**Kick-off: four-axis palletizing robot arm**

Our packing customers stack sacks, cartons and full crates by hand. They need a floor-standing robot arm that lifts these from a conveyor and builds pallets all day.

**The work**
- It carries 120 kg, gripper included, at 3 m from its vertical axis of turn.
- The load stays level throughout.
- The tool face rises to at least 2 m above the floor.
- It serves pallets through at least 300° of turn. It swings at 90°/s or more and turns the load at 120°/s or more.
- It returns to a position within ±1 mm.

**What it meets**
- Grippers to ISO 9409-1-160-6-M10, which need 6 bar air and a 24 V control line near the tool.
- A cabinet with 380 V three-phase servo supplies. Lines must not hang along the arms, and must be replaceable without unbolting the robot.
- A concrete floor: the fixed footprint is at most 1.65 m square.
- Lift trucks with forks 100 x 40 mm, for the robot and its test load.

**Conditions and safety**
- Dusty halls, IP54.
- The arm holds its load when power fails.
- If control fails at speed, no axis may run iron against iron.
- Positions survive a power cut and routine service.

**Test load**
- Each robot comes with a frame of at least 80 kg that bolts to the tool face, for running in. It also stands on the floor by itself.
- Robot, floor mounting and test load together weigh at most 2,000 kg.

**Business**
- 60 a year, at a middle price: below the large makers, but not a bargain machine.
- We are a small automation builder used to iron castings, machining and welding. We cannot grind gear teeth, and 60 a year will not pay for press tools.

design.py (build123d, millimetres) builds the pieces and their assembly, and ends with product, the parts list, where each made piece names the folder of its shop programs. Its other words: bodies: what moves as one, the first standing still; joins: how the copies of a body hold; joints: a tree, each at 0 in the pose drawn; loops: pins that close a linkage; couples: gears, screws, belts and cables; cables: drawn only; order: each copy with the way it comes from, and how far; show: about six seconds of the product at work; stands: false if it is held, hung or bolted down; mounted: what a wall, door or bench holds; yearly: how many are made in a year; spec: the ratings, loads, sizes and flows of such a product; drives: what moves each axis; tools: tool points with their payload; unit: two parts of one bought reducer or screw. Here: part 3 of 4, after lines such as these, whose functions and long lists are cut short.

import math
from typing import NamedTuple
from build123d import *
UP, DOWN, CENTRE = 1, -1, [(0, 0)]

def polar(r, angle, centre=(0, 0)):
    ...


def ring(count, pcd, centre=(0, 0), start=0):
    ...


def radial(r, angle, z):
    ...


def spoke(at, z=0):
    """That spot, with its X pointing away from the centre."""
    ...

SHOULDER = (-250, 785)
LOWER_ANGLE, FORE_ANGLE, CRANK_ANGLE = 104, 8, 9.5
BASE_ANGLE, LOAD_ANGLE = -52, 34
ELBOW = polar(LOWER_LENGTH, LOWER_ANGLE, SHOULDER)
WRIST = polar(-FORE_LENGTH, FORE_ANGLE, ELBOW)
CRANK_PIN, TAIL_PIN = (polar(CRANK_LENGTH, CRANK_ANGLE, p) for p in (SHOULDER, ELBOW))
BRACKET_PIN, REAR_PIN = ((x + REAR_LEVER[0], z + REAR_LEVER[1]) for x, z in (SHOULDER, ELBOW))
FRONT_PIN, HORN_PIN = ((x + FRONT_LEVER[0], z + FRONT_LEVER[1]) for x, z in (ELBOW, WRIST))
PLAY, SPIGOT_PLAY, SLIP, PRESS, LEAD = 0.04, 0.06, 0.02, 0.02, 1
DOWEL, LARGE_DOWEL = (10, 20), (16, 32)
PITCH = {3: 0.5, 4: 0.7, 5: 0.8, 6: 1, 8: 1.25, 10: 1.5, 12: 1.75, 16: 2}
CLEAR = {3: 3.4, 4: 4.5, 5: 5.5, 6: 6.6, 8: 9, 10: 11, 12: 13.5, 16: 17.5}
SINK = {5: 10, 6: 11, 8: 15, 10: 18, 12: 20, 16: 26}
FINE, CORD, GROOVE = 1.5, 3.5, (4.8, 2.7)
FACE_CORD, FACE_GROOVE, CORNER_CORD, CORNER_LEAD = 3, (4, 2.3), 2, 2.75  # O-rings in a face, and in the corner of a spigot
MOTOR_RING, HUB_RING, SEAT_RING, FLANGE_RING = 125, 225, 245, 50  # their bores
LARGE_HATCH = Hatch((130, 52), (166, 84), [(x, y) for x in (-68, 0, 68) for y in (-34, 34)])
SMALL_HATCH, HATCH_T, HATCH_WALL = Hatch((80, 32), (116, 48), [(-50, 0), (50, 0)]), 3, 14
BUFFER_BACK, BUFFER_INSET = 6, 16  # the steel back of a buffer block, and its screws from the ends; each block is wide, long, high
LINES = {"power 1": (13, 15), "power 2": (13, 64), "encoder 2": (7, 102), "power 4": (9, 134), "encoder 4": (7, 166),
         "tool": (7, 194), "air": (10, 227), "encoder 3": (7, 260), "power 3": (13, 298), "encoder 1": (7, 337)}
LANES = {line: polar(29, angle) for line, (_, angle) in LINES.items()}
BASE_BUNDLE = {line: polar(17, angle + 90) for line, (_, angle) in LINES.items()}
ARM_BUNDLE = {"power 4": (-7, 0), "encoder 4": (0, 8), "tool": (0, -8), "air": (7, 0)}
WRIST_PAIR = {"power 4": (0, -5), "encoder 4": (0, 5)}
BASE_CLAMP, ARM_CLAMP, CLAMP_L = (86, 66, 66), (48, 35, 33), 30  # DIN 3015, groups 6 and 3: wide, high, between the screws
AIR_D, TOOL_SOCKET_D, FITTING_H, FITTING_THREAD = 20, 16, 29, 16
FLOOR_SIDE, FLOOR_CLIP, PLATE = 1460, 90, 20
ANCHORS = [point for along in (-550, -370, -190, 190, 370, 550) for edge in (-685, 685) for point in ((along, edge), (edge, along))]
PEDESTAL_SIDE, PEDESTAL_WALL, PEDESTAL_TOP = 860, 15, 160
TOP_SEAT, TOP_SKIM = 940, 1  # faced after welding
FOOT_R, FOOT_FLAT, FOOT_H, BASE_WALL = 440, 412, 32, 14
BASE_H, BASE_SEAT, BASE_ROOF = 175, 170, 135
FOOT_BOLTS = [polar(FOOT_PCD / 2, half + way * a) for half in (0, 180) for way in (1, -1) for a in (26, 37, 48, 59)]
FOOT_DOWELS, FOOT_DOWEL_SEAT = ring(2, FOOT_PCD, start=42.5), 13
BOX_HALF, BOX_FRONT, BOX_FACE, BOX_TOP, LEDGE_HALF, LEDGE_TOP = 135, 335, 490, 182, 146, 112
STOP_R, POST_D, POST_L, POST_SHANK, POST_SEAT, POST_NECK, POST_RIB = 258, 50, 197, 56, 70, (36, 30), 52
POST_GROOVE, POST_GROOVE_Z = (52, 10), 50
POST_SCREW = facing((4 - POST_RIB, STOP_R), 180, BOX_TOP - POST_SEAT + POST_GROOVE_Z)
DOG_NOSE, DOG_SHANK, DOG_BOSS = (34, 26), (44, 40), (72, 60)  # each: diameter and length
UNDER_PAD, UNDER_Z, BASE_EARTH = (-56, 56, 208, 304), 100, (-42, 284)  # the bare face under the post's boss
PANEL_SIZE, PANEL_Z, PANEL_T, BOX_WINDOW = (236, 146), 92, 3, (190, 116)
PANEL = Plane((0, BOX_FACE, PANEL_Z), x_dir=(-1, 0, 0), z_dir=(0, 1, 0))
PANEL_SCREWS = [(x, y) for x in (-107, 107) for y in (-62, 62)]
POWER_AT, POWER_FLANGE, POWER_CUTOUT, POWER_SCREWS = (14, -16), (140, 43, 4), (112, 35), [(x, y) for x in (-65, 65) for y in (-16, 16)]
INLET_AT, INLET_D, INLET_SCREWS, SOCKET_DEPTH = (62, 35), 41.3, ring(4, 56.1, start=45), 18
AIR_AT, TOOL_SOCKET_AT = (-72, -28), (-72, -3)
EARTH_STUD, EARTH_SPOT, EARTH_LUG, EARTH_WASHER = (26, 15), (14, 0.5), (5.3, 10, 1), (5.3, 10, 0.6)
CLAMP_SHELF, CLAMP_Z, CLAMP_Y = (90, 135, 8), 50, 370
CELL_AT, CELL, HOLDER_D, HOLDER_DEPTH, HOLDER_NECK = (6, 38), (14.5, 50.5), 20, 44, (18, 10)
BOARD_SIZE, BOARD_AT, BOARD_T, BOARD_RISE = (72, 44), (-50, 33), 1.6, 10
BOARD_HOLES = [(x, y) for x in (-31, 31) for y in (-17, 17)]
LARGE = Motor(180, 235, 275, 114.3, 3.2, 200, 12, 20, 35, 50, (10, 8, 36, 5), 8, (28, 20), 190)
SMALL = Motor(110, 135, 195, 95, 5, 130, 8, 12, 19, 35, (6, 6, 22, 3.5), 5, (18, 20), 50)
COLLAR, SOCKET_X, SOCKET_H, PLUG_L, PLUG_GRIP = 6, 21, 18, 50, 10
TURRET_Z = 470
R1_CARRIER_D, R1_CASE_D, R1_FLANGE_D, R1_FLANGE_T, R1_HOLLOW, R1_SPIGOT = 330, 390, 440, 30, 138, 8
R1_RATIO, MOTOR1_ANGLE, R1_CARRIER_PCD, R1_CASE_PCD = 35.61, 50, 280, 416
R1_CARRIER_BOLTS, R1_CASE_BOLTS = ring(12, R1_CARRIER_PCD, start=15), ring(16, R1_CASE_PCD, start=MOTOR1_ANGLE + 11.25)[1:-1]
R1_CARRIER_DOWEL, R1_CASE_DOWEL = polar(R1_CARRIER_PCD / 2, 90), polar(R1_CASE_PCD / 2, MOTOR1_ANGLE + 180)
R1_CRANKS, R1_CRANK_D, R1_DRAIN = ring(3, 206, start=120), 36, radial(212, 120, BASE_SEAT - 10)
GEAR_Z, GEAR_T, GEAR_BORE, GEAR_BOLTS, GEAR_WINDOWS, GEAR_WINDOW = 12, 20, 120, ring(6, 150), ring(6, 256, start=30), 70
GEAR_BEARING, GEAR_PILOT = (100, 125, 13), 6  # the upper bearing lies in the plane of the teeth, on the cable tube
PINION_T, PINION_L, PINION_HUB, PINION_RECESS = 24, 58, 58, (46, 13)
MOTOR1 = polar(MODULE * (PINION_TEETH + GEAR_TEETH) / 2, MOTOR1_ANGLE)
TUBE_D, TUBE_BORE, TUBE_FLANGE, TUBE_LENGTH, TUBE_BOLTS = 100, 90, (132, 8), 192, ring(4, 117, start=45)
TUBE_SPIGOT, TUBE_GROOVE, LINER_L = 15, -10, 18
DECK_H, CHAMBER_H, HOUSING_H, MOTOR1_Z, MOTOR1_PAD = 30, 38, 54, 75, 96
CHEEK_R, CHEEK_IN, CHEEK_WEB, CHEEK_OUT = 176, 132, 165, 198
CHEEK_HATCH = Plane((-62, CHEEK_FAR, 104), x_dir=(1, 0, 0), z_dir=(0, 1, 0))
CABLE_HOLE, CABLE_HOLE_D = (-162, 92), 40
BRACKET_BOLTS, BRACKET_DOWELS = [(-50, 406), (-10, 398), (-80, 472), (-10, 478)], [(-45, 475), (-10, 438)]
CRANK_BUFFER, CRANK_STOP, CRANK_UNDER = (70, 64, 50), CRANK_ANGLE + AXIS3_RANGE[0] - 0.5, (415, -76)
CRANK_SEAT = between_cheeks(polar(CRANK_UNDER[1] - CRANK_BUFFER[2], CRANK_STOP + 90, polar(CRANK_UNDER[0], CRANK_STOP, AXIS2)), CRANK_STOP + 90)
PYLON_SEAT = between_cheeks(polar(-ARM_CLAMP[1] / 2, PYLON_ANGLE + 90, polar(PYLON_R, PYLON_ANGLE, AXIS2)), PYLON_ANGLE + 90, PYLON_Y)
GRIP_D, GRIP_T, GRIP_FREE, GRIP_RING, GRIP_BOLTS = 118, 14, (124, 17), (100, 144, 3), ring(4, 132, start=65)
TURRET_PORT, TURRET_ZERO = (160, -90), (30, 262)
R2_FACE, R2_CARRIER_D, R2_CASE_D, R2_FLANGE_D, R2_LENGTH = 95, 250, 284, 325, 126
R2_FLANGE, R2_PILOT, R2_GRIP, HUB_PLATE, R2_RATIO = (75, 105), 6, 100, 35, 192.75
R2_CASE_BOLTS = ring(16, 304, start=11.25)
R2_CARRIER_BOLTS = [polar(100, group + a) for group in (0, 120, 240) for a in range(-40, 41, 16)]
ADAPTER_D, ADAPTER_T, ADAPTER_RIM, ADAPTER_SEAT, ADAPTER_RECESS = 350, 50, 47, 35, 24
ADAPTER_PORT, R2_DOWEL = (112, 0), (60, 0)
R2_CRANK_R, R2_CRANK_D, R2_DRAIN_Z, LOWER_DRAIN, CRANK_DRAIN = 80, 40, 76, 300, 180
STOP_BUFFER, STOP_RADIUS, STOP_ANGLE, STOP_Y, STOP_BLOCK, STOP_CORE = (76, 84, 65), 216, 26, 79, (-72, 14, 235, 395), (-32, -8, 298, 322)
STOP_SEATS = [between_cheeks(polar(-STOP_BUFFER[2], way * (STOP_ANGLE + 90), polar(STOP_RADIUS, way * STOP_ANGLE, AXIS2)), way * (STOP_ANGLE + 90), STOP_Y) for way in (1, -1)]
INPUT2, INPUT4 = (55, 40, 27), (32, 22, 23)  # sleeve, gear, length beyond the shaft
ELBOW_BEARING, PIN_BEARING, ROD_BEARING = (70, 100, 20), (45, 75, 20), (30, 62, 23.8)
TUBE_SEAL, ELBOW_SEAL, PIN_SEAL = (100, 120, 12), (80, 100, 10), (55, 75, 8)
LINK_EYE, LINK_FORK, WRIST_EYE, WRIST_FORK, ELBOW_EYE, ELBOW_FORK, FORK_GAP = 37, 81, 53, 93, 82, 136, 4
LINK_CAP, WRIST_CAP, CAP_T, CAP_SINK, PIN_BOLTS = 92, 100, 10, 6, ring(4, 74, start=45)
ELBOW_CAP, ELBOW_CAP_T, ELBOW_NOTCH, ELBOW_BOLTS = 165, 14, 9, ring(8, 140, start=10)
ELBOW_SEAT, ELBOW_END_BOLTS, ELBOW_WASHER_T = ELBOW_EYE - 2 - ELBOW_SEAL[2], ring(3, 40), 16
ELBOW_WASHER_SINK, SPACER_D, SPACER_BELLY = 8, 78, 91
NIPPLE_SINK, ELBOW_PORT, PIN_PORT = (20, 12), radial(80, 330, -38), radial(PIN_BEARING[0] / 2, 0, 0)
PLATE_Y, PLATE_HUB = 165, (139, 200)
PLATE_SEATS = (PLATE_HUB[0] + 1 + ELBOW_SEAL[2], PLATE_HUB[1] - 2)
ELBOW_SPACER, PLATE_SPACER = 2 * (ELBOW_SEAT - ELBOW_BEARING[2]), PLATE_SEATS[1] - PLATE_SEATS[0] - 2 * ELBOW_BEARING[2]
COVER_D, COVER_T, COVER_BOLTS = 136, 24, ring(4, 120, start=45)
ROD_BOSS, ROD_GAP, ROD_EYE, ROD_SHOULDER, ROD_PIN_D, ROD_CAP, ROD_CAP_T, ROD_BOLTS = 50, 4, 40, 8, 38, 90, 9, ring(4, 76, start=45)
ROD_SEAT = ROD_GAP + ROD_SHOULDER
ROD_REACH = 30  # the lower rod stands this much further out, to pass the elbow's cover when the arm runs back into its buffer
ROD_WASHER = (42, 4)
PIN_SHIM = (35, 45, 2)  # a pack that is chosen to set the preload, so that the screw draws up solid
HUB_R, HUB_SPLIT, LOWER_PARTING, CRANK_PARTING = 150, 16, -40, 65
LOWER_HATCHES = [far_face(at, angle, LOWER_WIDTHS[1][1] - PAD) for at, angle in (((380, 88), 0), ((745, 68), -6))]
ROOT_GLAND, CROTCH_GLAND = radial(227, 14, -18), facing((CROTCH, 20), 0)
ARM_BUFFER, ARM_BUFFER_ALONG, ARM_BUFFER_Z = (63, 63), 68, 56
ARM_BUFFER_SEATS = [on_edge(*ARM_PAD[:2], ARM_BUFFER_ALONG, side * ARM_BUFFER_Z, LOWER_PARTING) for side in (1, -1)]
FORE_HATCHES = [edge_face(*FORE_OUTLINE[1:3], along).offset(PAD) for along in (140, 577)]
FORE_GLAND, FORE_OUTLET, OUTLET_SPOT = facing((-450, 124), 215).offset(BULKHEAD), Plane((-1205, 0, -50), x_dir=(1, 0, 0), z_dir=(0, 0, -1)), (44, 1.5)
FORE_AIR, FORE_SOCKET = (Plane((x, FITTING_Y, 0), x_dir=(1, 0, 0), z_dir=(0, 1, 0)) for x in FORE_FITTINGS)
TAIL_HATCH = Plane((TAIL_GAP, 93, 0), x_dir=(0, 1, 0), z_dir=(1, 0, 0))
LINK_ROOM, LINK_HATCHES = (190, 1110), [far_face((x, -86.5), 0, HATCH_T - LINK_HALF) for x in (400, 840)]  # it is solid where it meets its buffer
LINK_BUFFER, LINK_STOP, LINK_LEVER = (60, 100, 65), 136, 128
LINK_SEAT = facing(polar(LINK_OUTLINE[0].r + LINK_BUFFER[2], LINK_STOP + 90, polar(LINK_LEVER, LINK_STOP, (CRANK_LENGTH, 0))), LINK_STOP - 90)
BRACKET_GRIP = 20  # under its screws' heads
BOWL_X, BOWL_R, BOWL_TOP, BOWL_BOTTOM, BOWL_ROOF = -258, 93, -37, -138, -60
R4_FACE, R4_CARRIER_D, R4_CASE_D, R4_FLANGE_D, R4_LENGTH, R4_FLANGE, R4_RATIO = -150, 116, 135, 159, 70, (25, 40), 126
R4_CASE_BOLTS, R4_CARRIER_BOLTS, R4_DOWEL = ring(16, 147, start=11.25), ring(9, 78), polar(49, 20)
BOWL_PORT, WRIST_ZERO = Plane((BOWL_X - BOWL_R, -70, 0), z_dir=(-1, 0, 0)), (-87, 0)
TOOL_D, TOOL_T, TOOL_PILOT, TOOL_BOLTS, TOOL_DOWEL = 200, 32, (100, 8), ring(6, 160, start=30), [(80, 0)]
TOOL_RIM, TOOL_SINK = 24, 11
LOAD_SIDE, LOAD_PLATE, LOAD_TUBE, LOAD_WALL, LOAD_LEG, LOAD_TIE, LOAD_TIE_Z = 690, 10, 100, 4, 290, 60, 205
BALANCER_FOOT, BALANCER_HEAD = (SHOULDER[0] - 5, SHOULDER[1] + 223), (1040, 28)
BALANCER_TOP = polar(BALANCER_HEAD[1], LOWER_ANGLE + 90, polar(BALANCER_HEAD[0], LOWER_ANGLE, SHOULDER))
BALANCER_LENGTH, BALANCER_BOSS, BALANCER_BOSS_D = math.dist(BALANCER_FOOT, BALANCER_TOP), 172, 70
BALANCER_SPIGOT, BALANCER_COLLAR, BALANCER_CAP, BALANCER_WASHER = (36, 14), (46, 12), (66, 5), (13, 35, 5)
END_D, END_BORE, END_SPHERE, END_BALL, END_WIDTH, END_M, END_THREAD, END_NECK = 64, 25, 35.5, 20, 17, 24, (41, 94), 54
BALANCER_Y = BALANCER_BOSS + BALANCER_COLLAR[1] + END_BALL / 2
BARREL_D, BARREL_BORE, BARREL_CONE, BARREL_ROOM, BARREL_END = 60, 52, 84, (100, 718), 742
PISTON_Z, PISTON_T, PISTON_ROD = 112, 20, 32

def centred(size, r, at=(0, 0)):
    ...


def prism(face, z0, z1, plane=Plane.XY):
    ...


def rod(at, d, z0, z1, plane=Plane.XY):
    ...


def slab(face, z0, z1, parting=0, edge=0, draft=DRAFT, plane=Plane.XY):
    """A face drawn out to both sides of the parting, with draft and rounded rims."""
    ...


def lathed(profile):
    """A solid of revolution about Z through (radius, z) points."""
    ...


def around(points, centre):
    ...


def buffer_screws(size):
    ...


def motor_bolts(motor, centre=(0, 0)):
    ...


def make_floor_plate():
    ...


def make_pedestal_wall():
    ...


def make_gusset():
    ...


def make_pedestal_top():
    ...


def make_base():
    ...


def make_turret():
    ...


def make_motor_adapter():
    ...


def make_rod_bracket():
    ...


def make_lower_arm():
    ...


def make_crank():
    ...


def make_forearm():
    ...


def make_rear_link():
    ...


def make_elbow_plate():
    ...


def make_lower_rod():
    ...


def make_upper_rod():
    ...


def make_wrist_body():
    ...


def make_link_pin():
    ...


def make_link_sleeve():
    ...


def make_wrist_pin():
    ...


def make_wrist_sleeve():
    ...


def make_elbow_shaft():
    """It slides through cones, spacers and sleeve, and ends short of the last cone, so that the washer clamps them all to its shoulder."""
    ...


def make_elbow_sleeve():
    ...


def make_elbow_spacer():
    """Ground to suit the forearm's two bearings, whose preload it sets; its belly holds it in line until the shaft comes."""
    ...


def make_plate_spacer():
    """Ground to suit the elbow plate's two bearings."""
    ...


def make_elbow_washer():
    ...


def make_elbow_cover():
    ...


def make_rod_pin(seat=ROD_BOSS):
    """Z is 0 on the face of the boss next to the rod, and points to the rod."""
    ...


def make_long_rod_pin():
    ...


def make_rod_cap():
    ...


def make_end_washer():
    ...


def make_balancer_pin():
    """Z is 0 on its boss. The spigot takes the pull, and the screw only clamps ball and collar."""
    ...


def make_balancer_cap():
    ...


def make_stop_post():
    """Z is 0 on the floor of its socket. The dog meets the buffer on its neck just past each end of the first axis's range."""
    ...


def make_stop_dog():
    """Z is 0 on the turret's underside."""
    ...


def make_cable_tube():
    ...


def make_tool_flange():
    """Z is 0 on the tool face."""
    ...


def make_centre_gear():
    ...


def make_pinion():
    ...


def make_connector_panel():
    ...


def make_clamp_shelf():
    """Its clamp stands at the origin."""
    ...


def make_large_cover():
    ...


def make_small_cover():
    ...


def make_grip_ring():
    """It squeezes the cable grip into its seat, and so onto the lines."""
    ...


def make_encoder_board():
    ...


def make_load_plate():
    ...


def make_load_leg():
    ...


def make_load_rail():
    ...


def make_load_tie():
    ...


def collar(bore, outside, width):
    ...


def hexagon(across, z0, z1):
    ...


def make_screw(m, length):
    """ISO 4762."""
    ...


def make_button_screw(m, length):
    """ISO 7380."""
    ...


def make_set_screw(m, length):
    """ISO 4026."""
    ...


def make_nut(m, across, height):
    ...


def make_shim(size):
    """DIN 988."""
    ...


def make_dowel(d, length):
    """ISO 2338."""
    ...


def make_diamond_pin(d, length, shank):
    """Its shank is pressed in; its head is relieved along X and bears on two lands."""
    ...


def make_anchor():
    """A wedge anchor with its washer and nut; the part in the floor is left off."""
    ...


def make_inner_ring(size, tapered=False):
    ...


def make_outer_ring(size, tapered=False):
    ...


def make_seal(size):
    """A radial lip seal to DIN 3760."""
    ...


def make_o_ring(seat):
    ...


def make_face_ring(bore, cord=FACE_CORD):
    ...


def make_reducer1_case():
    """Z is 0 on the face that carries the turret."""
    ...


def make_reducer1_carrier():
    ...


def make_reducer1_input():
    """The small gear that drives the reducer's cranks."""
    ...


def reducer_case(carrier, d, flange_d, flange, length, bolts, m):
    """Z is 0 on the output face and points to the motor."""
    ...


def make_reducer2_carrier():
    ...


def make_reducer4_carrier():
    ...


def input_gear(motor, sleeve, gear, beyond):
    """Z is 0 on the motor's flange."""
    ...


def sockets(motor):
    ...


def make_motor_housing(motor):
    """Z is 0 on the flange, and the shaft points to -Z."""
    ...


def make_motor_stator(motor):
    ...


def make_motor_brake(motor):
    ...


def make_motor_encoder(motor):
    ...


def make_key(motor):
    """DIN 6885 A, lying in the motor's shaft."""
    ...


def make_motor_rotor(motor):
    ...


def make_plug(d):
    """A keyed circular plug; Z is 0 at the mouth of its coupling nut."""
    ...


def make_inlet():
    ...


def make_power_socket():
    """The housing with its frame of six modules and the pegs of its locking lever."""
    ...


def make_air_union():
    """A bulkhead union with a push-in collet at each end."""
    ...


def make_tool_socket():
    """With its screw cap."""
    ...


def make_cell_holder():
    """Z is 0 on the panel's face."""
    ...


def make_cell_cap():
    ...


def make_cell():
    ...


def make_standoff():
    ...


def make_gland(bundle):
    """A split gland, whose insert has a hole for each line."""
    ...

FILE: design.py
def make_clamp(size, bundle):
    """It stands on Z 0, and the lines run along Y. Its halves, insert and cover plate are drawn as one."""
    wide, high, apart = size
    with BuildPart() as clamp:
        add(prism(centred((wide, CLAMP_L), 4), 0, high))
        add([rod(at, CLEAR[6], 0, high) for at in ring(2, apart)], mode=Mode.SUBTRACT)
        add([rod((x, high / 2 + y), LINES[line][0], -CLAMP_L, CLAMP_L, Plane.XZ) for line, (x, y) in bundle.items()], mode=Mode.SUBTRACT)
    return clamp.part


def make_grommet(d, wall):
    r = d / 2
    with BuildPart() as grommet:
        add(lathed([(r - 4, 0), (r, 0), (r, wall), (r + 3, wall), (r + 3, wall + 3), (r - 4, wall + 3)]))
    return grommet.part


def make_cable_grip():
    """It turns with the turret, holds the cables off the tube's edge and keeps dirt out of the base."""
    d, thickness = GRIP_FREE
    with BuildPart() as grip:
        add(rod((0, 0), d, 0, thickness))
        add([rod(at, LINES[line][0], 0, thickness) for line, at in LANES.items()], mode=Mode.SUBTRACT)
    return grip.part


def make_grease_plug():
    """DIN 906."""
    with BuildPart() as plug:
        add(rod((0, 0), 10, -8, 0))
        add(hexagon(5, -4, 0), mode=Mode.SUBTRACT)
    return plug.part


def make_grease_nipple():
    """DIN 71412 A."""
    with BuildPart() as nipple:
        add([rod((0, 0), 10, -6, 0), hexagon(11, 0, 4), lathed([(0, 4), (2.5, 4), (2.5, 7), (3.25, 8), (2.2, 11), (0, 11)])])
    return nipple.part


def make_buffer(d, height):
    with BuildPart() as buffer:
        add([slab(Face(Wire.make_circle(d / 2 - 1)), 0, height, edge=10, draft=5), rod((0, 0), 10, -12, 0)])
    return buffer.part


def make_buffer_block(size):
    """Its screws bear on its steel back."""
    with BuildPart() as buffer:
        add(slab(centred(size[:2], 8), 0, size[2], draft=1))
        fillet(buffer.edges().group_by(Axis.Z)[-1], 4)
        add([rod(at, d, z, size[2]) for at in buffer_screws(size) for d, z in ((CLEAR[8], 0), (SINK[8], BUFFER_BACK))], mode=Mode.SUBTRACT)
    return buffer.part


def make_buffer_sleeve(pin, outside, length):
    """It is stretched by 3 % onto its pin."""
    return collar(0.97 * pin, outside, length)


def make_rod_end_housing():
    """SA 25 C: the pin lies along Z, and the shank along X."""
    with BuildPart() as housing:
        add([rod((0, 0), END_D, -END_WIDTH / 2, END_WIDTH / 2), lathed([(0, 24), (8, 24), (8, 32), (END_M / 2, 38), (END_M / 2, END_THREAD[1]), (0, END_THREAD[1])]).moved(Plane.YZ.location)])
        Sphere(END_SPHERE / 2 + 0.05, mode=Mode.SUBTRACT)
    return housing.part


def make_rod_end_ball():
    with BuildPart() as ball:
        Sphere(END_SPHERE / 2)
        Box(END_D, END_D, END_BALL, mode=Mode.INTERSECT)
        Cylinder(END_BORE / 2, END_BALL, mode=Mode.SUBTRACT)
    return ball.part


def make_balancer_barrel():
    """The gas spring's tube, with the seams of its two ends and its charging valve."""
    r, (floor, roof) = BARREL_D / 2, BARREL_ROOM
    seams = [point for z in BARREL_ROOM for point in ((r, z - 1), (r - 1, z), (r, z + 1))]
    with BuildPart() as barrel:
        add(lathed([(0, END_NECK), (18, END_NECK), (r, BARREL_CONE), *seams, (r, BARREL_END - 2), (r - 2, BARREL_END), (0, BARREL_END)]))
        add(hexagon(12, -2, 6).moved(radial(r, 270, (roof + BARREL_END) / 2).location))
        add([rod((0, 0), END_M, END_NECK, END_THREAD[1] + 2), rod((0, 0), BARREL_BORE, floor, roof), rod((0, 0), PISTON_ROD + SPIGOT_PLAY, roof, BARREL_END)], mode=Mode.SUBTRACT)
    return barrel.part


def make_piston_rod():
    end = BALANCER_LENGTH - END_NECK
    with BuildPart() as bar:
        add([rod((0, 0), BARREL_BORE - SPIGOT_PLAY, PISTON_Z, PISTON_Z + PISTON_T), rod((0, 0), PISTON_ROD, PISTON_Z, end)])
        add(rod((0, 0), END_M, BALANCER_LENGTH - END_THREAD[1] - 2, end), mode=Mode.SUBTRACT)
    return bar.part


# ================================================================ places
FLIP = Rot(X=180)


def axle(at, angle=0, y=0, way=-1):
    """A place on a level axis: X at that angle in the arm's plane, Z toward the near side or, with way 1, the far side."""
    return Plane((at[0], y, at[1]), x_dir=(math.cos(math.radians(angle)), 0, math.sin(math.radians(angle))), z_dir=(0, way, 0)).location


def at_each(place, points, z, up=UP):
    return [place * Pos(x, y, z) * (FLIP if up == DOWN else Location()) for x, y in points]


def both_sides(place, z):
    """A pair that faces inward from z and -z."""
    return [place * Pos(Z=z) * FLIP, place * Pos(Z=-z)]


def lip_out(place, seal):
    return place * Pos(Z=seal[2]) * FLIP


FLOOR = Rot(Z=BASE_ANGLE)
BASE, TURRET = FLOOR * Pos(Z=PEDESTAL_TOP), Pos(Z=TURRET_Z)
BACK = BASE * PANEL.location
BOARD, HOLDER = BACK * Pos(*BOARD_AT, -BOARD_RISE) * Rot(Y=180), BACK * Pos(*CELL_AT, PANEL_T)
GEAR = TURRET * Rot(Z=MOTOR1_ANGLE)
LOWER_ARM, CRANK, FOREARM, HAND = axle(SHOULDER, LOWER_ANGLE), axle(SHOULDER, CRANK_ANGLE), axle(ELBOW, FORE_ANGLE), axle(WRIST)
SPINDLE, REAR_LINK, BRACKET = axle(ELBOW, LOWER_ANGLE), axle(CRANK_PIN, LOWER_ANGLE), axle((0, TURRET_Z), 0, CHEEK_WEB)
CASES = [axle(SHOULDER, 180, R2_FACE, 1), axle(SHOULDER, 0, -R2_FACE)]
CARRIERS = [axle(SHOULDER, LOWER_ANGLE, R2_FACE, 1), axle(SHOULDER, CRANK_ANGLE, -R2_FACE)]
ADAPTERS = [case * Pos(Z=R2_FLANGE[1]) for case in CASES]
AXIS4 = Pos(WRIST[0] + BOWL_X, 0, WRIST[1] + R4_FACE)
OUTPUT4 = AXIS4 * Rot(Z=LOAD_ANGLE)
TOOL = OUTPUT4 * Pos(Z=-TOOL_T)
LOAD = TOOL * Pos(Z=-LOAD_PLATE)
MOTORS = [TURRET * Pos(*MOTOR1, MOTOR1_Z) * Rot(Z=180), *(adapter * Pos(Z=ADAPTER_T) for adapter in ADAPTERS)]
ROTORS = [MOTORS[0] * Rot(Z=MOTOR1_ANGLE - 180), *MOTORS[1:]]
MOTOR4 = AXIS4 * Pos(Z=BOWL_TOP - R4_FACE) * Rot(Z=180)
PLUGS = [[place * socket.location for socket in sockets(motor)] for place, motor in zip([*MOTORS, MOTOR4], (LARGE, LARGE, LARGE, SMALL))]
FORKS = [(axle(CRANK_PIN, CRANK_ANGLE), LINK_EYE, LINK_FORK), (axle(TAIL_PIN, FORE_ANGLE), LINK_EYE, LINK_FORK), (HAND, WRIST_EYE, WRIST_FORK)]
ROD_ENDS = [(BRACKET_PIN, LOWER_ANGLE, PLATE_Y + ROD_BOSS / 2 + ROD_REACH, 1), (REAR_PIN, LOWER_ANGLE, PLATE_Y + ROD_BOSS / 2 + ROD_REACH, 1), (HORN_PIN, FORE_ANGLE, WRIST_FORK - 1, 1), (FRONT_PIN, FORE_ANGLE, PLATE_Y - ROD_BOSS / 2, -1)]
ROD_PINS, ROD_CAPS = [axle(at, 0, y, way) for at, _, y, way in ROD_ENDS], [axle(*end) for end in ROD_ENDS]
LOWER_ROD_Y, UPPER_ROD_Y = (y + way * (ROD_GAP + ROD_EYE / 2) for _, _, y, way in ROD_ENDS[1::2])
BALANCER_ANGLE = math.degrees(math.atan2(BALANCER_TOP[1] - BALANCER_FOOT[1], BALANCER_TOP[0] - BALANCER_FOOT[0]))
BALANCER_ENDS = [axle(BALANCER_FOOT, BALANCER_ANGLE, -BALANCER_Y), axle(BALANCER_TOP, BALANCER_ANGLE + 180, -BALANCER_Y)]
BALANCER = BALANCER_ENDS[0] * Plane.YZ.location
BALANCER_PINS = [end * Pos(Z=BALANCER_BOSS - BALANCER_Y) for end in BALANCER_ENDS]
POST, DOG = BASE * Pos(0, STOP_R, BOX_TOP - POST_SEAT), TURRET * Pos(-STOP_R, 0)
BLOCKS = [*((TURRET * seat.location, STOP_BUFFER) for seat in STOP_SEATS), (TURRET * CRANK_SEAT.location, CRANK_BUFFER), (CRANK * LINK_SEAT.location, LINK_BUFFER)]
LARGE_COVERS = [link * seat.location for link, seats in ((LOWER_ARM, LOWER_HATCHES), (FOREARM, FORE_HATCHES)) for seat in seats]
SMALL_COVERS = [TURRET * CHEEK_HATCH.location, FOREARM * TAIL_HATCH.location, *(REAR_LINK * seat.location for seat in LINK_HATCHES)]
GLANDS, OUTLET = [LOWER_ARM * ROOT_GLAND.location, LOWER_ARM * CROTCH_GLAND.location, FOREARM * FORE_GLAND.location], FOREARM * FORE_OUTLET.location * Pos(Z=-OUTLET_SPOT[1])
CLAMPS = [BASE * Pos(0, CLAMP_Y, CLAMP_Z), TURRET * PYLON_SEAT.location]
UNIONS, TOOL_SOCKETS = ([BACK * Pos(*at, PANEL_T), FOREARM * seat.location] for at, seat in ((AIR_AT, FORE_AIR), (TOOL_SOCKET_AT, FORE_SOCKET)))
COVER = axle(ELBOW, 0, PLATE_HUB[1], 1)
FILLS = [TURRET * Pos(*TURRET_PORT, HOUSING_H), *(side * Pos(*ADAPTER_PORT, ADAPTER_T) for side in ADAPTERS), HAND * BOWL_PORT.location,
         *(fork * Pos(Z=half + CAP_T - NIPPLE_SINK[1]) for fork, _, half in FORKS), FOREARM * ELBOW_PORT.location, COVER * Pos(Z=COVER_T)]
DRAINS = [BASE * R1_DRAIN.location, LOWER_ARM * radial(HUB_R, LOWER_DRAIN, -R2_DRAIN_Z).location, CRANK * radial(HUB_R, CRANK_DRAIN, R2_DRAIN_Z).location, TOOL * Pos(Z=TOOL_PILOT[1]) * FLIP]
STUD, EARTH = BACK * Pos(*EARTH_STUD), BASE * Pos(*BASE_EARTH, UNDER_Z) * FLIP
LUGS = [STUD * Pos(Z=EARTH_SPOT[1]) * FLIP, EARTH]
QUARTERS = [Rot(Z=turn) for turn in (0, 90, 180, 270)]

if __name__ == "__main__":
    screw = {size: make_screw(*size) for size in ((3, 6), (4, 8), (5, 12), (5, 16), (5, 20), (5, 40), (6, 16), (6, 30), (6, 45), (6, 80), (8, 16), (8, 20), (8, 25), (8, 45), (10, 25), (10, 30),
                                                  (12, 30), (12, 35), (12, 40), (12, 50), (12, 70), (12, 90), (16, 50), (16, 60), (16, 120))}
    wall, gusset, anchor, standoff, lug, toothed = make_pedestal_wall(), make_gusset(), make_anchor(), make_standoff(), collar(*EARTH_LUG), collar(*EARTH_WASHER)
    housing, stator, brake, encoder, rotor, key = (make(LARGE) for make in (make_motor_housing, make_motor_stator, make_motor_brake, make_motor_encoder, make_motor_rotor, make_key))
    case2, carrier2 = reducer_case(R2_CARRIER_D, R2_CASE_D, R2_FLANGE_D, R2_FLANGE, R2_LENGTH, R2_CASE_BOLTS, 12), make_reducer2_carrier()
    input2, adapter, o_ring2, nipple = input_gear(LARGE, *INPUT2), make_motor_adapter(), make_o_ring(R2_CASE_D), make_grease_nipple()
    elbow_cone, elbow_cup, elbow_seal = make_inner_ring(ELBOW_BEARING, True), make_outer_ring(ELBOW_BEARING, True), make_seal(ELBOW_SEAL)
    pin_cone, pin_cup, pin_seal = make_inner_ring(PIN_BEARING, True), make_outer_ring(PIN_BEARING, True), make_seal(PIN_SEAL)
    rod_inner, rod_outer, rod_pin, rod_cap, end_washer = make_inner_ring(ROD_BEARING), make_outer_ring(ROD_BEARING), make_rod_pin(), make_rod_cap(), make_end_washer()
    link_pin, link_sleeve, long_pin, dowel, gland = make_link_pin(), make_link_sleeve(), make_long_rod_pin(), make_dowel(*DOWEL), make_gland(ARM_BUNDLE)
    large_cover, small_cover, hatch_screw, stop_buffer = make_large_cover(), make_small_cover(), make_button_screw(5, 10), make_buffer_block(STOP_BUFFER)
    arm_buffer = make_buffer(*ARM_BUFFER)
    rod_end, ball, balancer_pin, diamond_pin, union, tool_socket = make_rod_end_housing(), make_rod_end_ball(), make_balancer_pin(), make_diamond_pin(*LARGE_DOWEL, FOOT_DOWEL_SEAT), make_air_union(), make_tool_socket()
    large_plug, small_plug, leg, rail, tie = make_plug(LARGE.sockets[0]), make_plug(LARGE.sockets[1]), make_load_leg(), make_load_rail(), make_load_tie()
    motor_ring, hub_ring, grease_plug, pin_shim, lock_nut = make_face_ring(MOTOR_RING), make_face_ring(HUB_RING), make_grease_plug(), make_shim(PIN_SHIM), make_nut(END_M, 36, 12)
    sunk = Pos(Z=-FACE_GROOVE[1] / 2)
    elbow_seats = [*both_sides(SPINDLE, ELBOW_SEAT), SPINDLE * Pos(Z=-PLATE_SEATS[0]) * FLIP, SPINDLE * Pos(Z=-PLATE_SEATS[1])]
    pin_seats = [seat for place, eye, _ in FORKS for seat in both_sides(place, eye - 2 - PIN_SEAL[2])]
    rod_washer, elbow_end, grip_top = ROD_SEAT + ROD_BEARING[2], SPINDLE * Pos(Z=-PLATE_SEATS[1] - ELBOW_WASHER_T), TURRET * Pos(Z=HOUSING_H + GRIP_T)
    pinion, corner = ROTORS[0] * Pos(Z=-COLLAR - PINION_L), (LOAD_SIDE - LOAD_TUBE) / 2
    dowel_seats = [*at_each(BRACKET, BRACKET_DOWELS, 0), *at_each(TOOL, TOOL_DOWEL, 0), OUTPUT4 * Pos(*R4_DOWEL)]
    large_seats = [BASE * spoke(R1_CARRIER_DOWEL, BASE_SEAT), *(carrier * spoke(R2_DOWEL) for carrier in CARRIERS)]

    assembly = Compound(children=[
        FLOOR * make_floor_plate(),  # Floor plate-1
        *[FLOOR * turn * axle((-PEDESTAL_SIDE / 2, PLATE), 0, PEDESTAL_WALL - PEDESTAL_SIDE / 2) * wall for turn in QUARTERS],  # Pedestal wall
        *[FLOOR * turn * axle((PEDESTAL_SIDE / 2, PLATE), 0, PEDESTAL_WALL / 2) * gusset for turn in QUARTERS],  # Gusset
        BASE * Pos(Z=TOP_SKIM - PLATE) * make_pedestal_top(),  # Pedestal top-1
        *[place * anchor for place in at_each(FLOOR, ANCHORS, 0)],  # Anchor
        BASE * make_base(),  # Base-1
        *[place * screw[16, 50] for place in at_each(BASE, FOOT_BOLTS, FOOT_H)],  # Foot screw
        BASE * Pos(*FOOT_DOWELS[0], -FOOT_DOWEL_SEAT) * make_dowel(*LARGE_DOWEL),  # Large dowel-1
        *[place * diamond_pin for place in (BASE * spoke(FOOT_DOWELS[1], -FOOT_DOWEL_SEAT), *(seat * Pos(Z=-LARGE_DOWEL[1] / 2) for seat in large_seats))],  # Diamond pin
        TURRET * spoke(R1_CASE_DOWEL, DOWEL[1] / 2) * FLIP * make_diamond_pin(*DOWEL, DOWEL[1] / 2),  # Small diamond pin-1
        BACK * make_connector_panel(),  # Connector panel-1
        CLAMPS[0] * Pos(Z=-CLAMP_SHELF[2]) * make_clamp_shelf(),  # Clamp shelf-1
        *[place * screw[5, 12] for place in at_each(BACK, PANEL_SCREWS, PANEL_T)],  # Panel screw
        BACK * Pos(*INLET_AT, PANEL_T) * make_inlet(),  # Panel socket-1
        *[place * screw[3, 6] for place in at_each(BACK, around(INLET_SCREWS, INLET_AT), PANEL_T + 3)],  # Socket screw
        BACK * Pos(*POWER_AT, PANEL_T) * make_power_socket(),  # Power socket-1
        *[place * screw[4, 8] for place in at_each(BACK, around(POWER_SCREWS, POWER_AT), PANEL_T + POWER_FLANGE[2])],  # Power socket screw
        *[place * union for place in UNIONS],  # Air union
        *[place * tool_socket for place in TOOL_SOCKETS],  # Tool socket
        *[place * lug for place in LUGS],  # Earth lug

        *[place * toothed for place in (*(seat * Pos(Z=EARTH_LUG[2]) for seat in LUGS), STUD * Pos(Z=PANEL_T))],  # Toothed washer
        *[place * Pos(Z=EARTH_WASHER[2]) * screw[5, 12] for place in (STUD * Pos(Z=PANEL_T), EARTH * Pos(Z=EARTH_LUG[2]))],  # Earth screw
        LUGS[0] * Pos(Z=EARTH_LUG[2] + EARTH_WASHER[2]) * make_nut(5, 8, 4.7),  # Earth nut-1
        *[place * standoff for place in at_each(BACK, around(BOARD_HOLES, BOARD_AT), 0, DOWN)],  # Standoff
        BOARD * make_encoder_board(),  # Encoder board-1
        *[place * screw[3, 6] for place in at_each(BOARD, BOARD_HOLES, BOARD_T)],  # Board screw
        HOLDER * make_cell_holder(),  # Cell holder-1
        HOLDER * Pos(Z=HOLDER_NECK[1]) * FLIP * make_cell(),  # Cell-1
        HOLDER * make_cell_cap(),  # Cell cap-1
        POST * make_stop_post(),  # Stop post-1
        BASE * POST_SCREW.location * Pos(Z=POST_SCREW.origin.X + POST_GROOVE[0] / 2 + 20) * make_set_screw(8, 20),  # Post screw-1
        POST * Pos(Z=POST_L - POST_NECK[1]) * make_buffer_sleeve(POST_NECK[0], POST_D, POST_NECK[1]),  # Post buffer-1
        CLAMPS[0] * make_clamp(BASE_CLAMP, BASE_BUNDLE),  # Base clamp-1
        *[place * screw[6, 80] for place in at_each(CLAMPS[0], ring(2, BASE_CLAMP[2]), BASE_CLAMP[1])],  # Base clamp screw
        BASE * Pos(Z=BASE_SEAT) * make_cable_tube(),  # Cable tube-1
        BASE * Pos(Z=BASE_ROOF + LINER_L) * FLIP * make_grommet(TUBE_BORE, LINER_L),  # Base grommet-1
        BASE * Pos(Z=BASE_SEAT + TUBE_GROOVE + GROOVE[0] / 2) * make_o_ring(TUBE_D),  # Tube O-ring-1
        BASE * Pos(Z=BASE_SEAT) * sunk * make_face_ring(SEAT_RING),  # Seat O-ring-1
        *[place * screw[5, 20] for place in at_each(BASE, TUBE_BOLTS, BASE_SEAT + TUBE_FLANGE[1])],  # Tube screw
        BASE * Pos(Z=BASE_SEAT) * make_reducer1_carrier(),  # Turntable carrier-1
        *[place * screw[16, 60] for place in at_each(BASE, R1_CARRIER_BOLTS, BASE_ROOF + 2, DOWN)],  # Turntable carrier screw
        TURRET * make_reducer1_case(),  # Turntable case-1
        TURRET * Pos(Z=2 + GROOVE[0] / 2) * make_o_ring(R1_CASE_D),  # Turntable O-ring-1
        *[place * screw[12, 50] for place in at_each(TURRET, R1_CASE_BOLTS, -R1_FLANGE_T, DOWN)],  # Turntable case screw
        GEAR * make_reducer1_input(),  # Turntable input-1
        GEAR * Pos(Z=GEAR_Z) * make_centre_gear(),  # Centre gear-1
        *[place * screw[8, 25] for place in at_each(GEAR, GEAR_BOLTS, GEAR_Z + GEAR_T - 5)],  # Gear screw
        GEAR * Pos(Z=GEAR_Z + GEAR_T) * FLIP * make_inner_ring(GEAR_BEARING),  # Gear bearing inner-1
        GEAR * Pos(Z=GEAR_Z + GEAR_T) * FLIP * make_outer_ring(GEAR_BEARING),  # Gear bearing outer-1
        TURRET * make_turret(),  # Turret-1
        TURRET * Pos(Z=CHAMBER_H + TUBE_SEAL[2]) * FLIP * make_seal(TUBE_SEAL),  # Tube seal-1
        DOG * make_stop_dog(),  # Stop dog-1
        DOG * Pos(Z=DOG_BOSS[1] - 8) * screw[8, 25],  # Dog screw-1
        *[place * stop_buffer for place, _ in BLOCKS[:2]],  # Stop buffer
        BLOCKS[2][0] * make_buffer_block(CRANK_BUFFER),  # Crank buffer-1
        BLOCKS[3][0] * make_buffer_block(LINK_BUFFER),  # Link buffer-1
        *[place * screw[8, 16] for block, size in BLOCKS for place in at_each(block, buffer_screws(size), BUFFER_BACK)],  # Buffer screw
        *[place * large_cover for place in LARGE_COVERS],  # Large cover
        *[place * small_cover for place in SMALL_COVERS],  # Small cover
        *[place * hatch_screw for cover in LARGE_COVERS for place in at_each(cover, LARGE_HATCH.screws, HATCH_T)],  # Large cover screw
        *[place * hatch_screw for cover in SMALL_COVERS for place in at_each(cover, SMALL_HATCH.screws, HATCH_T)],  # Small cover screw
        TURRET * axle(CABLE_HOLE, 0, -CHEEK_IN) * make_grommet(CABLE_HOLE_D, CHEEK_WEB - CHEEK_IN),  # Grommet-1
        TURRET * Pos(Z=HOUSING_H) * make_cable_grip(),  # Cable grip-1
        grip_top * make_grip_ring(),  # Grip ring-1
        *[place * screw[5, 12] for place in at_each(grip_top, GRIP_BOLTS, GRIP_RING[2])],  # Grip screw
        pinion * make_pinion(),  # Pinion-1
        *[place * housing for place in MOTORS],  # Motor housing
        *[place * stator for place in MOTORS],  # Motor stator
        *[place * brake for place in MOTORS],  # Motor brake
        *[place * encoder for place in MOTORS],  # Motor encoder
        *[place * rotor for place in ROTORS],  # Motor rotor
        *[place * key for place in ROTORS],  # Motor key
        *[place * sunk * motor_ring for place in MOTORS],  # Motor O-ring
        *[place * screw[12, 35] for motor in MOTORS for place in at_each(motor, motor_bolts(LARGE), LARGE.flange)],  # Motor screw
        *[power * large_plug for power, _ in PLUGS[:3]],  # Power plug
        *[signal * small_plug for _, signal in PLUGS],  # Small plug
        PLUGS[3][0] * make_plug(SMALL.sockets[0]),  # Wrist power plug-1
        *[place * case2 for place in CASES],  # Shoulder case
        *[place * carrier2 for place in CARRIERS],  # Shoulder carrier
        *[place * input2 for place in ROTORS[1:]],  # Shoulder input
        *[place * Pos(Z=-LARGE.reach - INPUT2[2]) * FLIP * screw[8, 45] for place in ROTORS[1:]],  # Input screw
        *[place * Pos(Z=5 + GROOVE[0] / 2) * o_ring2 for place in ADAPTERS],  # Shoulder O-ring
        *[place * sunk * hub_ring for place in CARRIERS],  # Hub O-ring
        *[place * screw[16, 120] for carrier in CARRIERS for place in at_each(carrier, R2_CARRIER_BOLTS, R2_GRIP)],  # Hub screw
        *[place * adapter for place in ADAPTERS],  # Motor adapter
        *[place * screw[12, 90] for side in ADAPTERS for place in at_each(side, R2_CASE_BOLTS, ADAPTER_SEAT)],  # Adapter screw
        *[place * nipple for place in FILLS],  # Grease nipple
        *[place * grease_plug for place in DRAINS],  # Grease plug
        LOWER_ARM * make_lower_arm(),  # Lower arm-1
        *[LOWER_ARM * seat.location * arm_buffer for seat in ARM_BUFFER_SEATS],  # Arm buffer
        CLAMPS[1] * make_clamp(ARM_CLAMP, ARM_BUNDLE),  # Arm clamp-1
        *[place * screw[6, 45] for place in at_each(CLAMPS[1], ring(2, ARM_CLAMP[2]), ARM_CLAMP[1])],  # Arm clamp screw
        CRANK * make_crank(),  # Crank-1
        FOREARM * make_forearm(),  # Forearm-1
        *[place * gland for place in GLANDS],  # Cable gland
        OUTLET * make_gland(WRIST_PAIR),  # Outlet gland-1
        SPINDLE * make_elbow_shaft(),  # Elbow shaft-1
        *[place * screw[10, 25] for place in at_each(SPINDLE, ELBOW_BOLTS, ELBOW_FORK + ELBOW_CAP_T - ELBOW_NOTCH)],  # Elbow screw
        *[place * elbow_cone for place in elbow_seats],  # Elbow cone
        *[place * elbow_cup for place in elbow_seats],  # Elbow cup
        *[lip_out(place, ELBOW_SEAL) * elbow_seal for place in (*both_sides(SPINDLE, ELBOW_EYE - 1), SPINDLE * Pos(Z=-PLATE_HUB[0] - 0.5) * FLIP)],  # Elbow seal
        SPINDLE * Pos(Z=-PLATE_SEATS[0]) * make_elbow_sleeve(),  # Elbow sleeve-1
        SPINDLE * Pos(Z=-ELBOW_SPACER / 2) * make_elbow_spacer(),  # Elbow spacer-1
        SPINDLE * Pos(Z=ELBOW_BEARING[2] - PLATE_SEATS[1]) * make_plate_spacer(),  # Plate spacer-1
        elbow_end * make_elbow_washer(),  # Elbow washer-1
        *[place * screw[10, 30] for place in at_each(elbow_end, ELBOW_END_BOLTS, ELBOW_WASHER_SINK, DOWN)],  # Elbow end screw
        axle(ELBOW, 0, PLATE_Y) * make_elbow_plate(),  # Elbow plate-1
        COVER * make_elbow_cover(),  # Elbow cover-1
        *[place * screw[6, 30] for place in at_each(COVER, COVER_BOLTS, COVER_T - 6)],  # Cover screw
        REAR_LINK * make_rear_link(),  # Rear link-1
        *[place * link_pin for place, _, _ in FORKS[:2]],  # Link pin
        *[place * link_sleeve for place, _, _ in FORKS[:2]],  # Link sleeve
        HAND * make_wrist_pin(),  # Wrist pin-1
        HAND * make_wrist_sleeve(),  # Wrist sleeve-1
        *[fork * Pos(Z=12 - half) * pin_shim for fork, _, half in FORKS],  # Pin shim
        *[place * pin_cone for place in pin_seats],  # Pin cone
        *[place * pin_cup for place in pin_seats],  # Pin cup
        *[lip_out(place, PIN_SEAL) * pin_seal for fork, eye, _ in FORKS for place in both_sides(fork, eye - 1)],  # Pin seal
        *[place * screw[6, 16] for fork, _, half in FORKS for place in at_each(fork, PIN_BOLTS, half + CAP_T - CAP_SINK)],  # Pin screw
        *[fork * Pos(Z=12 - half - CAP_T) * FLIP * screw[12, 30] for fork, _, half in FORKS],  # Sleeve screw
        BRACKET * make_rod_bracket(),  # Rod bracket-1
        *[place * screw[12, 40] for place in at_each(BRACKET, BRACKET_BOLTS, -BRACKET_GRIP, DOWN)],  # Bracket screw
        *[seat * Pos(Z=-DOWEL[1] / 2) * dowel for seat in dowel_seats],  # Dowel
        axle(BRACKET_PIN, LOWER_ANGLE, LOWER_ROD_Y) * make_lower_rod(),  # Lower rod-1
        axle(HORN_PIN, FORE_ANGLE, UPPER_ROD_Y) * make_upper_rod(),  # Upper rod-1
        *[place * long_pin for place in ROD_PINS[:2]],  # Long rod pin
        *[place * rod_pin for place in ROD_PINS[2:]],  # Rod pin
        *[place * screw[5, 16] for pin, reach in zip(ROD_PINS, (ROD_REACH, ROD_REACH, 0, 0)) for place in at_each(pin, ROD_BOLTS, 5 - ROD_BOSS - reach - ROD_CAP_T, DOWN)],  # Rod pin screw
        *[place * Pos(Z=ROD_SEAT) * rod_inner for place in ROD_PINS],  # Rod bearing inner
        *[place * Pos(Z=ROD_SEAT) * rod_outer for place in ROD_PINS],  # Rod bearing outer
        *[place * end_washer for place in (*(pin * Pos(Z=rod_washer) for pin in ROD_PINS), pinion * Pos(Z=PINION_RECESS[1]) * FLIP)],  # End washer
        *[place * Pos(Z=ROD_WASHER[1]) * screw[8, 20] for place in (*(pin * Pos(Z=rod_washer) for pin in ROD_PINS), pinion * Pos(Z=PINION_RECESS[1]) * FLIP)],  # End screw
        *[place * rod_cap for place in ROD_CAPS],  # Rod cap
        *[place * screw[5, 16] for cap in ROD_CAPS for place in at_each(cap, ROD_BOLTS, ROD_GAP + ROD_EYE + ROD_CAP_T - 5)],  # Rod cap screw
        HAND * make_wrist_body(),  # Wrist body-1
        AXIS4 * reducer_case(R4_CARRIER_D, R4_CASE_D, R4_FLANGE_D, R4_FLANGE, R4_LENGTH, R4_CASE_BOLTS, 6),  # Wrist case-1
        AXIS4 * Pos(Z=R4_FLANGE[1] + 5 + GROOVE[0] / 2) * make_o_ring(R4_CASE_D),  # Wrist O-ring-1
        *[place * screw[6, 30] for place in at_each(AXIS4, R4_CASE_BOLTS, R4_FLANGE[0], DOWN)],  # Wrist case screw
        OUTPUT4 * make_reducer4_carrier(),  # Wrist carrier-1
        MOTOR4 * input_gear(SMALL, *INPUT4),  # Wrist input-1
        MOTOR4 * Pos(Z=-SMALL.reach - INPUT4[2]) * FLIP * screw[5, 40],  # Wrist input screw-1
        MOTOR4 * make_motor_housing(SMALL),  # Wrist motor housing-1
        MOTOR4 * make_motor_stator(SMALL),  # Wrist motor stator-1
        MOTOR4 * make_motor_brake(SMALL),  # Wrist motor brake-1
        MOTOR4 * make_motor_encoder(SMALL),  # Wrist motor encoder-1
        MOTOR4 * make_motor_rotor(SMALL),  # Wrist motor rotor-1
        MOTOR4 * make_key(SMALL),  # Wrist motor key-1
        MOTOR4 * Pos(Z=-0.4 * CORNER_CORD) * make_face_ring(SMALL.spigot, CORNER_CORD),  # Wrist motor O-ring-1
        *[place * screw[8, 25] for place in at_each(MOTOR4, motor_bolts(SMALL), SMALL.flange)],  # Wrist motor screw
        TOOL * make_tool_flange(),  # Tool flange-1
        OUTPUT4 * sunk * make_face_ring(FLANGE_RING),  # Flange O-ring-1
        *[place * screw[10, 30] for place in at_each(TOOL, R4_CARRIER_BOLTS, TOOL_PILOT[1] + TOOL_SINK, DOWN)],  # Flange screw
        *[place * rod_end for place in BALANCER_ENDS],  # Rod end housing
        *[place * ball for place in BALANCER_ENDS],  # Rod end ball
        *[place * Plane.YZ.location * Pos(Z=END_NECK) * FLIP * lock_nut for place in BALANCER_ENDS],  # Lock nut
        *[place * balancer_pin for place in BALANCER_PINS],  # Balancer pin
        BALANCER_ENDS[0] * Pos(Z=END_BALL / 2) * make_balancer_cap(),  # Balancer cap-1
        BALANCER_ENDS[1] * Pos(Z=END_BALL / 2) * collar(*BALANCER_WASHER),  # Balancer washer-1
        *[place * Pos(Z=END_BALL / 2 + BALANCER_CAP[1]) * screw[12, 70] for place in BALANCER_ENDS],  # Balancer screw
        BALANCER * make_balancer_barrel(),  # Balancer barrel-1
        BALANCER * make_piston_rod(),  # Piston rod-1
        LOAD * make_load_plate(),  # Load plate-1
        *[place * screw[10, 25] for place in at_each(LOAD, TOOL_BOLTS, 0, DOWN)],  # Load screw
        *[LOAD * turn * Pos(corner, corner, -LOAD_LEG) * leg for turn in QUARTERS],  # Load leg
        *[LOAD * turn * Pos(LOAD_TUBE / 2 - corner, corner, -LOAD_TUBE / 2) * Plane.YZ.location * rail for turn in QUARTERS],  # Load rail
        *[LOAD * turn * Pos(LOAD_TUBE / 2 - corner, corner, -LOAD_TIE_Z) * Plane.YZ.location * tie for turn in QUARTERS],  # Load tie
    ])


# ================================================================ the product
def n(name, first=1, last=None):
    """Copies by their numbers."""
    return [f"{name}-{k}" for k in range(first, (last or first) + 1)]


def one(*names, k=1):
    return [f"{name}-{k}" for name in names]


def nth(name, k, count):
    """The k-th set of count copies."""
    return n(name, (k - 1) * count + 1, k * count)


def point(place, x=0, y=0, z=0):
    return [round(v, 3) for v in (place * Pos(x, y, z)).position]


def way(place, x=0, y=0, z=1):
    return [round(v, 5) for v in ((place * Pos(x, y, z)).position - place.position).normalized()]


def made(name, material, finish, **more):
    return {name: {"folder": name.lower().replace(" ", "_"), "material": material, "finish": finish, **more}}


def bought(name, what, finish="steel", **more):
    return {name: {"bought": what, "finish": finish, **more}}


def thread(d, pitch, points, z0, z1, male=False, place=Location()):
    return [{"male": male, "d": d, "pitch": pitch, "from": point(place, x, y, z0), "to": point(place, x, y, z1)} for x, y in points]


def motor_pieces(name, motor, what, grams):
    plugs = [t for d, socket in zip(motor.sockets, sockets(motor)) for t in thread(d, FINE, CENTRE, PLUG_GRIP, 0, True, socket.location)]
    extras = {"housing": {"threads": plugs}, "rotor": {"threads": thread(motor.end_screw, PITCH[motor.end_screw], CENTRE, -motor.reach, 22 - motor.reach)}}
    parts = zip(("housing", "stator", "brake", "encoder", "rotor"), ("black paint", "copper", "zinc steel", "green plastic", "steel"), grams)
    return {f"{name} {part}": {"bought": what, "finish": finish, "grams": mass, **extras.get(part, {})} for part, finish, mass in parts}


def put(copies, come=None, travel=0, **more):
    return {"put": copies, **({"from": come, "travel": travel} if come else {}), **more}


def group(name, *steps):
    return {"group": name, "steps": list(steps)}


ABOVE, BELOW, NEAR, FAR = [0, 0, 1], [0, 0, -1], [0, -1, 0], [0, 1, 0]
RED, BLACK, DARK, IRON, ALLOY = "#d8231c paint", "#24252b paint", "blackened steel", "ductile iron", "alloy steel 42CrMo4"
REDUCER1, REDUCER2, REDUCER4 = "hollow cycloidal reducer, size RV-320C, 35.61:1", "cycloidal reducer, size RV-500N, 192.75:1", "cycloidal reducer, size RV-42N, 126:1"
CELL_HOLDER = "sealed panel holder M20x1 for one AA cell"
GAS_SPRING = "nitrogen traction gas spring, tube 60, rod 32, stroke 280, charged to 57 bar: 7.5 kN shut and 14 kN out"
# Screws are of class 12.9. All but the earth screws are torqued with thread locker, which is not drawn
SCREWS = {"Foot screw": "M16x50", "Panel screw": "M5x12", "Socket screw": "M3x6", "Power socket screw": "M4x8", "Board screw": "M3x6", "Base clamp screw": "M6x80", "Tube screw": "M5x20",
          "Turntable carrier screw": "M16x60", "Turntable case screw": "M12x50", "Gear screw": "M8x25", "Dog screw": "M8x25", "Buffer screw": "M8x16", "Grip screw": "M5x12", "Motor screw": "M12x35",
          "Input screw": "M8x45", "Hub screw": "M16x120", "Adapter screw": "M12x90", "Arm clamp screw": "M6x45", "Elbow screw": "M10x25", "Elbow end screw": "M10x30", "Cover screw": "M6x30",
          "Pin screw": "M6x16", "Sleeve screw": "M12x30", "Bracket screw": "M12x40", "Rod pin screw": "M5x16", "End screw": "M8x20", "Rod cap screw": "M5x16", "Wrist case screw": "M6x30",
          "Wrist input screw": "M5x40", "Wrist motor screw": "M8x25", "Flange screw": "M10x30", "Balancer screw": "M12x70", "Load screw": "M10x25"}
PAINTED_OVER = ("Foot screw", "Turntable case screw", "Adapter screw", "Bracket screw")
MOTOR_FIXED = ("Motor housing", "Motor stator", "Motor brake", "Motor encoder")
WRIST_MOTOR = one(*(f"Wrist motor {part}" for part in ("housing", "stator", "brake", "encoder")))


def on_fork(k):
    """What stays with the fork at crank (1), tail (2) and wrist (3)."""
    pin = one("Link pin", "Link sleeve", k=k) if k < 3 else one("Wrist pin", "Wrist sleeve")
    return pin + nth("Pin cone", k, 2) + nth("Pin screw", k, 4) + one("Pin shim", "Sleeve screw", k=k) + n("Grease nipple", k + 4)


def in_eye(k):
    return nth("Pin cup", k, 2) + nth("Pin seal", k, 2)


def rod_pin_copy(k):
    return n("Long rod pin", k) if k < 3 else n("Rod pin", k - 2)


def on_boss(k):
    """What stays with bracket (1), elbow plate (2 and 4) and horn (3)."""
    return rod_pin_copy(k) + one("Rod bearing inner", "End washer", "End screw", k=k) + nth("Rod pin screw", k, 4)


def in_rod(k):
    return one("Rod bearing outer", "Rod cap", k=k) + nth("Rod cap screw", k, 4)


def covers(size, *numbers):
    """Covers with their screws."""
    count = len((LARGE_HATCH if size == "Large" else SMALL_HATCH).screws)
    return [copy for k in numbers for copy in n(f"{size} cover", k) + nth(f"{size} cover screw", k, count)]


def screwed_on(copies, place, travel=20):
    """A piece and then its screws."""
    return [put(copies[:1], way(place), 20), put(copies[1:], way(place), travel)]


def closed(size, *numbers):
    return [step for k in numbers for step in screwed_on(covers(size, k), (LARGE_COVERS if size == "Large" else SMALL_COVERS)[k - 1])]


def buffered(*numbers):
    blocks = n("Stop buffer", 1, 2) + one("Crank buffer", "Link buffer")
    return [step for k in numbers for step in screwed_on([blocks[k - 1], *nth("Buffer screw", k, 2)], BLOCKS[k - 1][0], 80)]


def through_hatch(gland, cover, inside, along=0):
    """A gland comes through the window of a large cover, so far along the cover, and so far along its own axis."""
    legs = (inside, way(GLANDS[gland - 1])), (along, way(LARGE_COVERS[cover - 1], -1, 0, 0)), (120, way(LARGE_COVERS[cover - 1]))
    return put(n("Cable gland", gland), path=[[length * v for v in ahead] for length, ahead in legs if length])


def bearings(name, first):
    """Two tapered bearings and their seals, from both sides."""
    return [step for k, side in ((first, NEAR), (first + 1, FAR)) for step in (put(one(f"{name} cup", f"{name} cone", k=k), side, 50), put(n(f"{name} seal", k), side, 30))]


def pinned(k):
    pin, sleeve = on_fork(k)[:2]
    return [put([pin], NEAR, 200), put(nth("Pin screw", k, 4) + n("Grease nipple", k + 4), NEAR, 30), group(f"sleeve {k}", put([sleeve]), put(n("Pin shim", k), NEAR, 60)), put([f"@sleeve {k}"], FAR, 70), put(n("Sleeve screw", k), FAR, 50)]


def rod_pinned(k):
    """The pin comes through its boss into the rod's bearing; washer and cap close the other side."""
    head, end = (FAR, NEAR) if k == 4 else (NEAR, FAR)
    return [put(rod_pin_copy(k), head, 130 if k < 3 else 100), put(nth("Rod pin screw", k, 4), head, 25), put(n("End washer", k), end, 20), put(n("End screw", k), end, 35), put(n("Rod cap", k), end, 20), put(nth("Rod cap screw", k, 4), end, 25)]


def rod_ended(k, inward):
    return [group(f"rod end {k}", put(one("Rod end housing", "Rod end ball", k=k)), put(n("Lock nut", k), way(inward), 65)), put([f"@rod end {k}"], way(inward, z=-1), 50)]


def shoulder_drive(k, side):
    motor, inward = k + 1, [-v for v in side]
    return [group(f"reducer {motor}", put(one("Shoulder case", "Shoulder carrier", k=k)), put(n("Shoulder O-ring", k), side, 25)), put(n("Hub O-ring", k), side, 120), put([f"@reducer {motor}"], side, 130),
            put(nth("Hub screw", k, len(R2_CARRIER_BOLTS)), side, 170), put(n("Motor adapter", k), side, 40), put(nth("Adapter screw", k, len(R2_CASE_BOLTS)), side, 110), put(one("Grease nipple", "Motor O-ring", k=motor), side, 20),
            group(f"motor {motor}", put(one(*MOTOR_FIXED, "Motor rotor", k=motor)), put(n("Motor key", motor), way(ROTORS[k], 1, 0, 0), 15), put(n("Shoulder input", k), inward, 60), put(n("Input screw", k), inward, 60)),
            put([f"@motor {motor}"], side, 100), put(nth("Motor screw", motor, 4), side, 45), put(one("Power plug", "Small plug", k=motor), BELOW, 20)]


def hinge(name, on, moves, at, axis=NEAR, y=0, **more):
    return {"name": name, "type": "hinge", "on": on, "moves": moves, "at": [at[0], y, at[1]] if len(at) == 2 else at, "axis": axis, **more}

def loop(first, second, at, y=0):
    return {"between": [first, second], "at": [at[0], y, at[1]], "axis": NEAR}


def run(body, place, *stations):
    """Points of a cable on one body: each is a spot and a heading in that place."""
    return [[body, point(place, *spot), way(place, *heading)] for spot, heading in stations]


def strand(body, place, offset, *stations):
    """The same for one line of a bundle that bends about Z; its offset is along Z, and to the left of the heading."""
    left = lambda heading: Vector(-heading[1], heading[0]).normalized()
    return run(body, place, *((Vector(spot) + Vector(heading).normalized().cross(left(heading)) * offset[0] + left(heading) * offset[1], heading) for spot, heading in stations))


def station(x, y, angle, z=0):
    """A station of a bundle that bends about Z."""
    return (x, y, z), (*polar(1, angle), 0)


def passing(seat, height):
    """The station of a bundle that goes straight out through a seat, so far beyond it."""
    return tuple(seat.origin + seat.z_dir * height), tuple(seat.z_dir)


def terminal(socket, x=0, y=0):
    return run("ground", BACK, ((socket[0] + x, socket[1] + y, PANEL_T - (SOCKET_DEPTH if socket in (POWER_AT, INLET_AT) else FITTING_THREAD)), (0, 0, -1)))


TERMINALS = {"power 1": (POWER_AT, 30, 9), "power 2": (POWER_AT, -32, -9), "power 3": (POWER_AT, -32, 9), "power 4": (POWER_AT, 34, -9), "tool": (TOOL_SOCKET_AT,), "air": (AIR_AT,),
             "encoder 1": (INLET_AT, -12, 0), "encoder 2": (INLET_AT, 8, 8), "encoder 3": (INLET_AT, 0, 0), "encoder 4": (INLET_AT, 12, 0)}


def in_base(line):
    """From its socket through the clamp, down in a free loop through the pedestal's top, and up the tube to the turret's grip."""
    (u, v), z = BASE_BUNDLE[line], CLAMP_Z + BASE_CLAMP[1] / 2
    hanging = [station(*at) for at in ((CLAMP_Y + CLAMP_L / 2, z, 180), (CLAMP_Y - CLAMP_L / 2, z, 180), (226, -8, 250), (92, -105, 180), (-32, 20, 90), (-8, 160, 82))]
    grip = [((*LANES[line], height), (0, 0, 1)) for height in (HOUSING_H, HOUSING_H + GRIP_T)]
    return terminal(*TERMINALS[line]) + strand("ground", BASE * Plane.YZ.location, (u, -v), *hanging) + run("turret", TURRET, *grip)
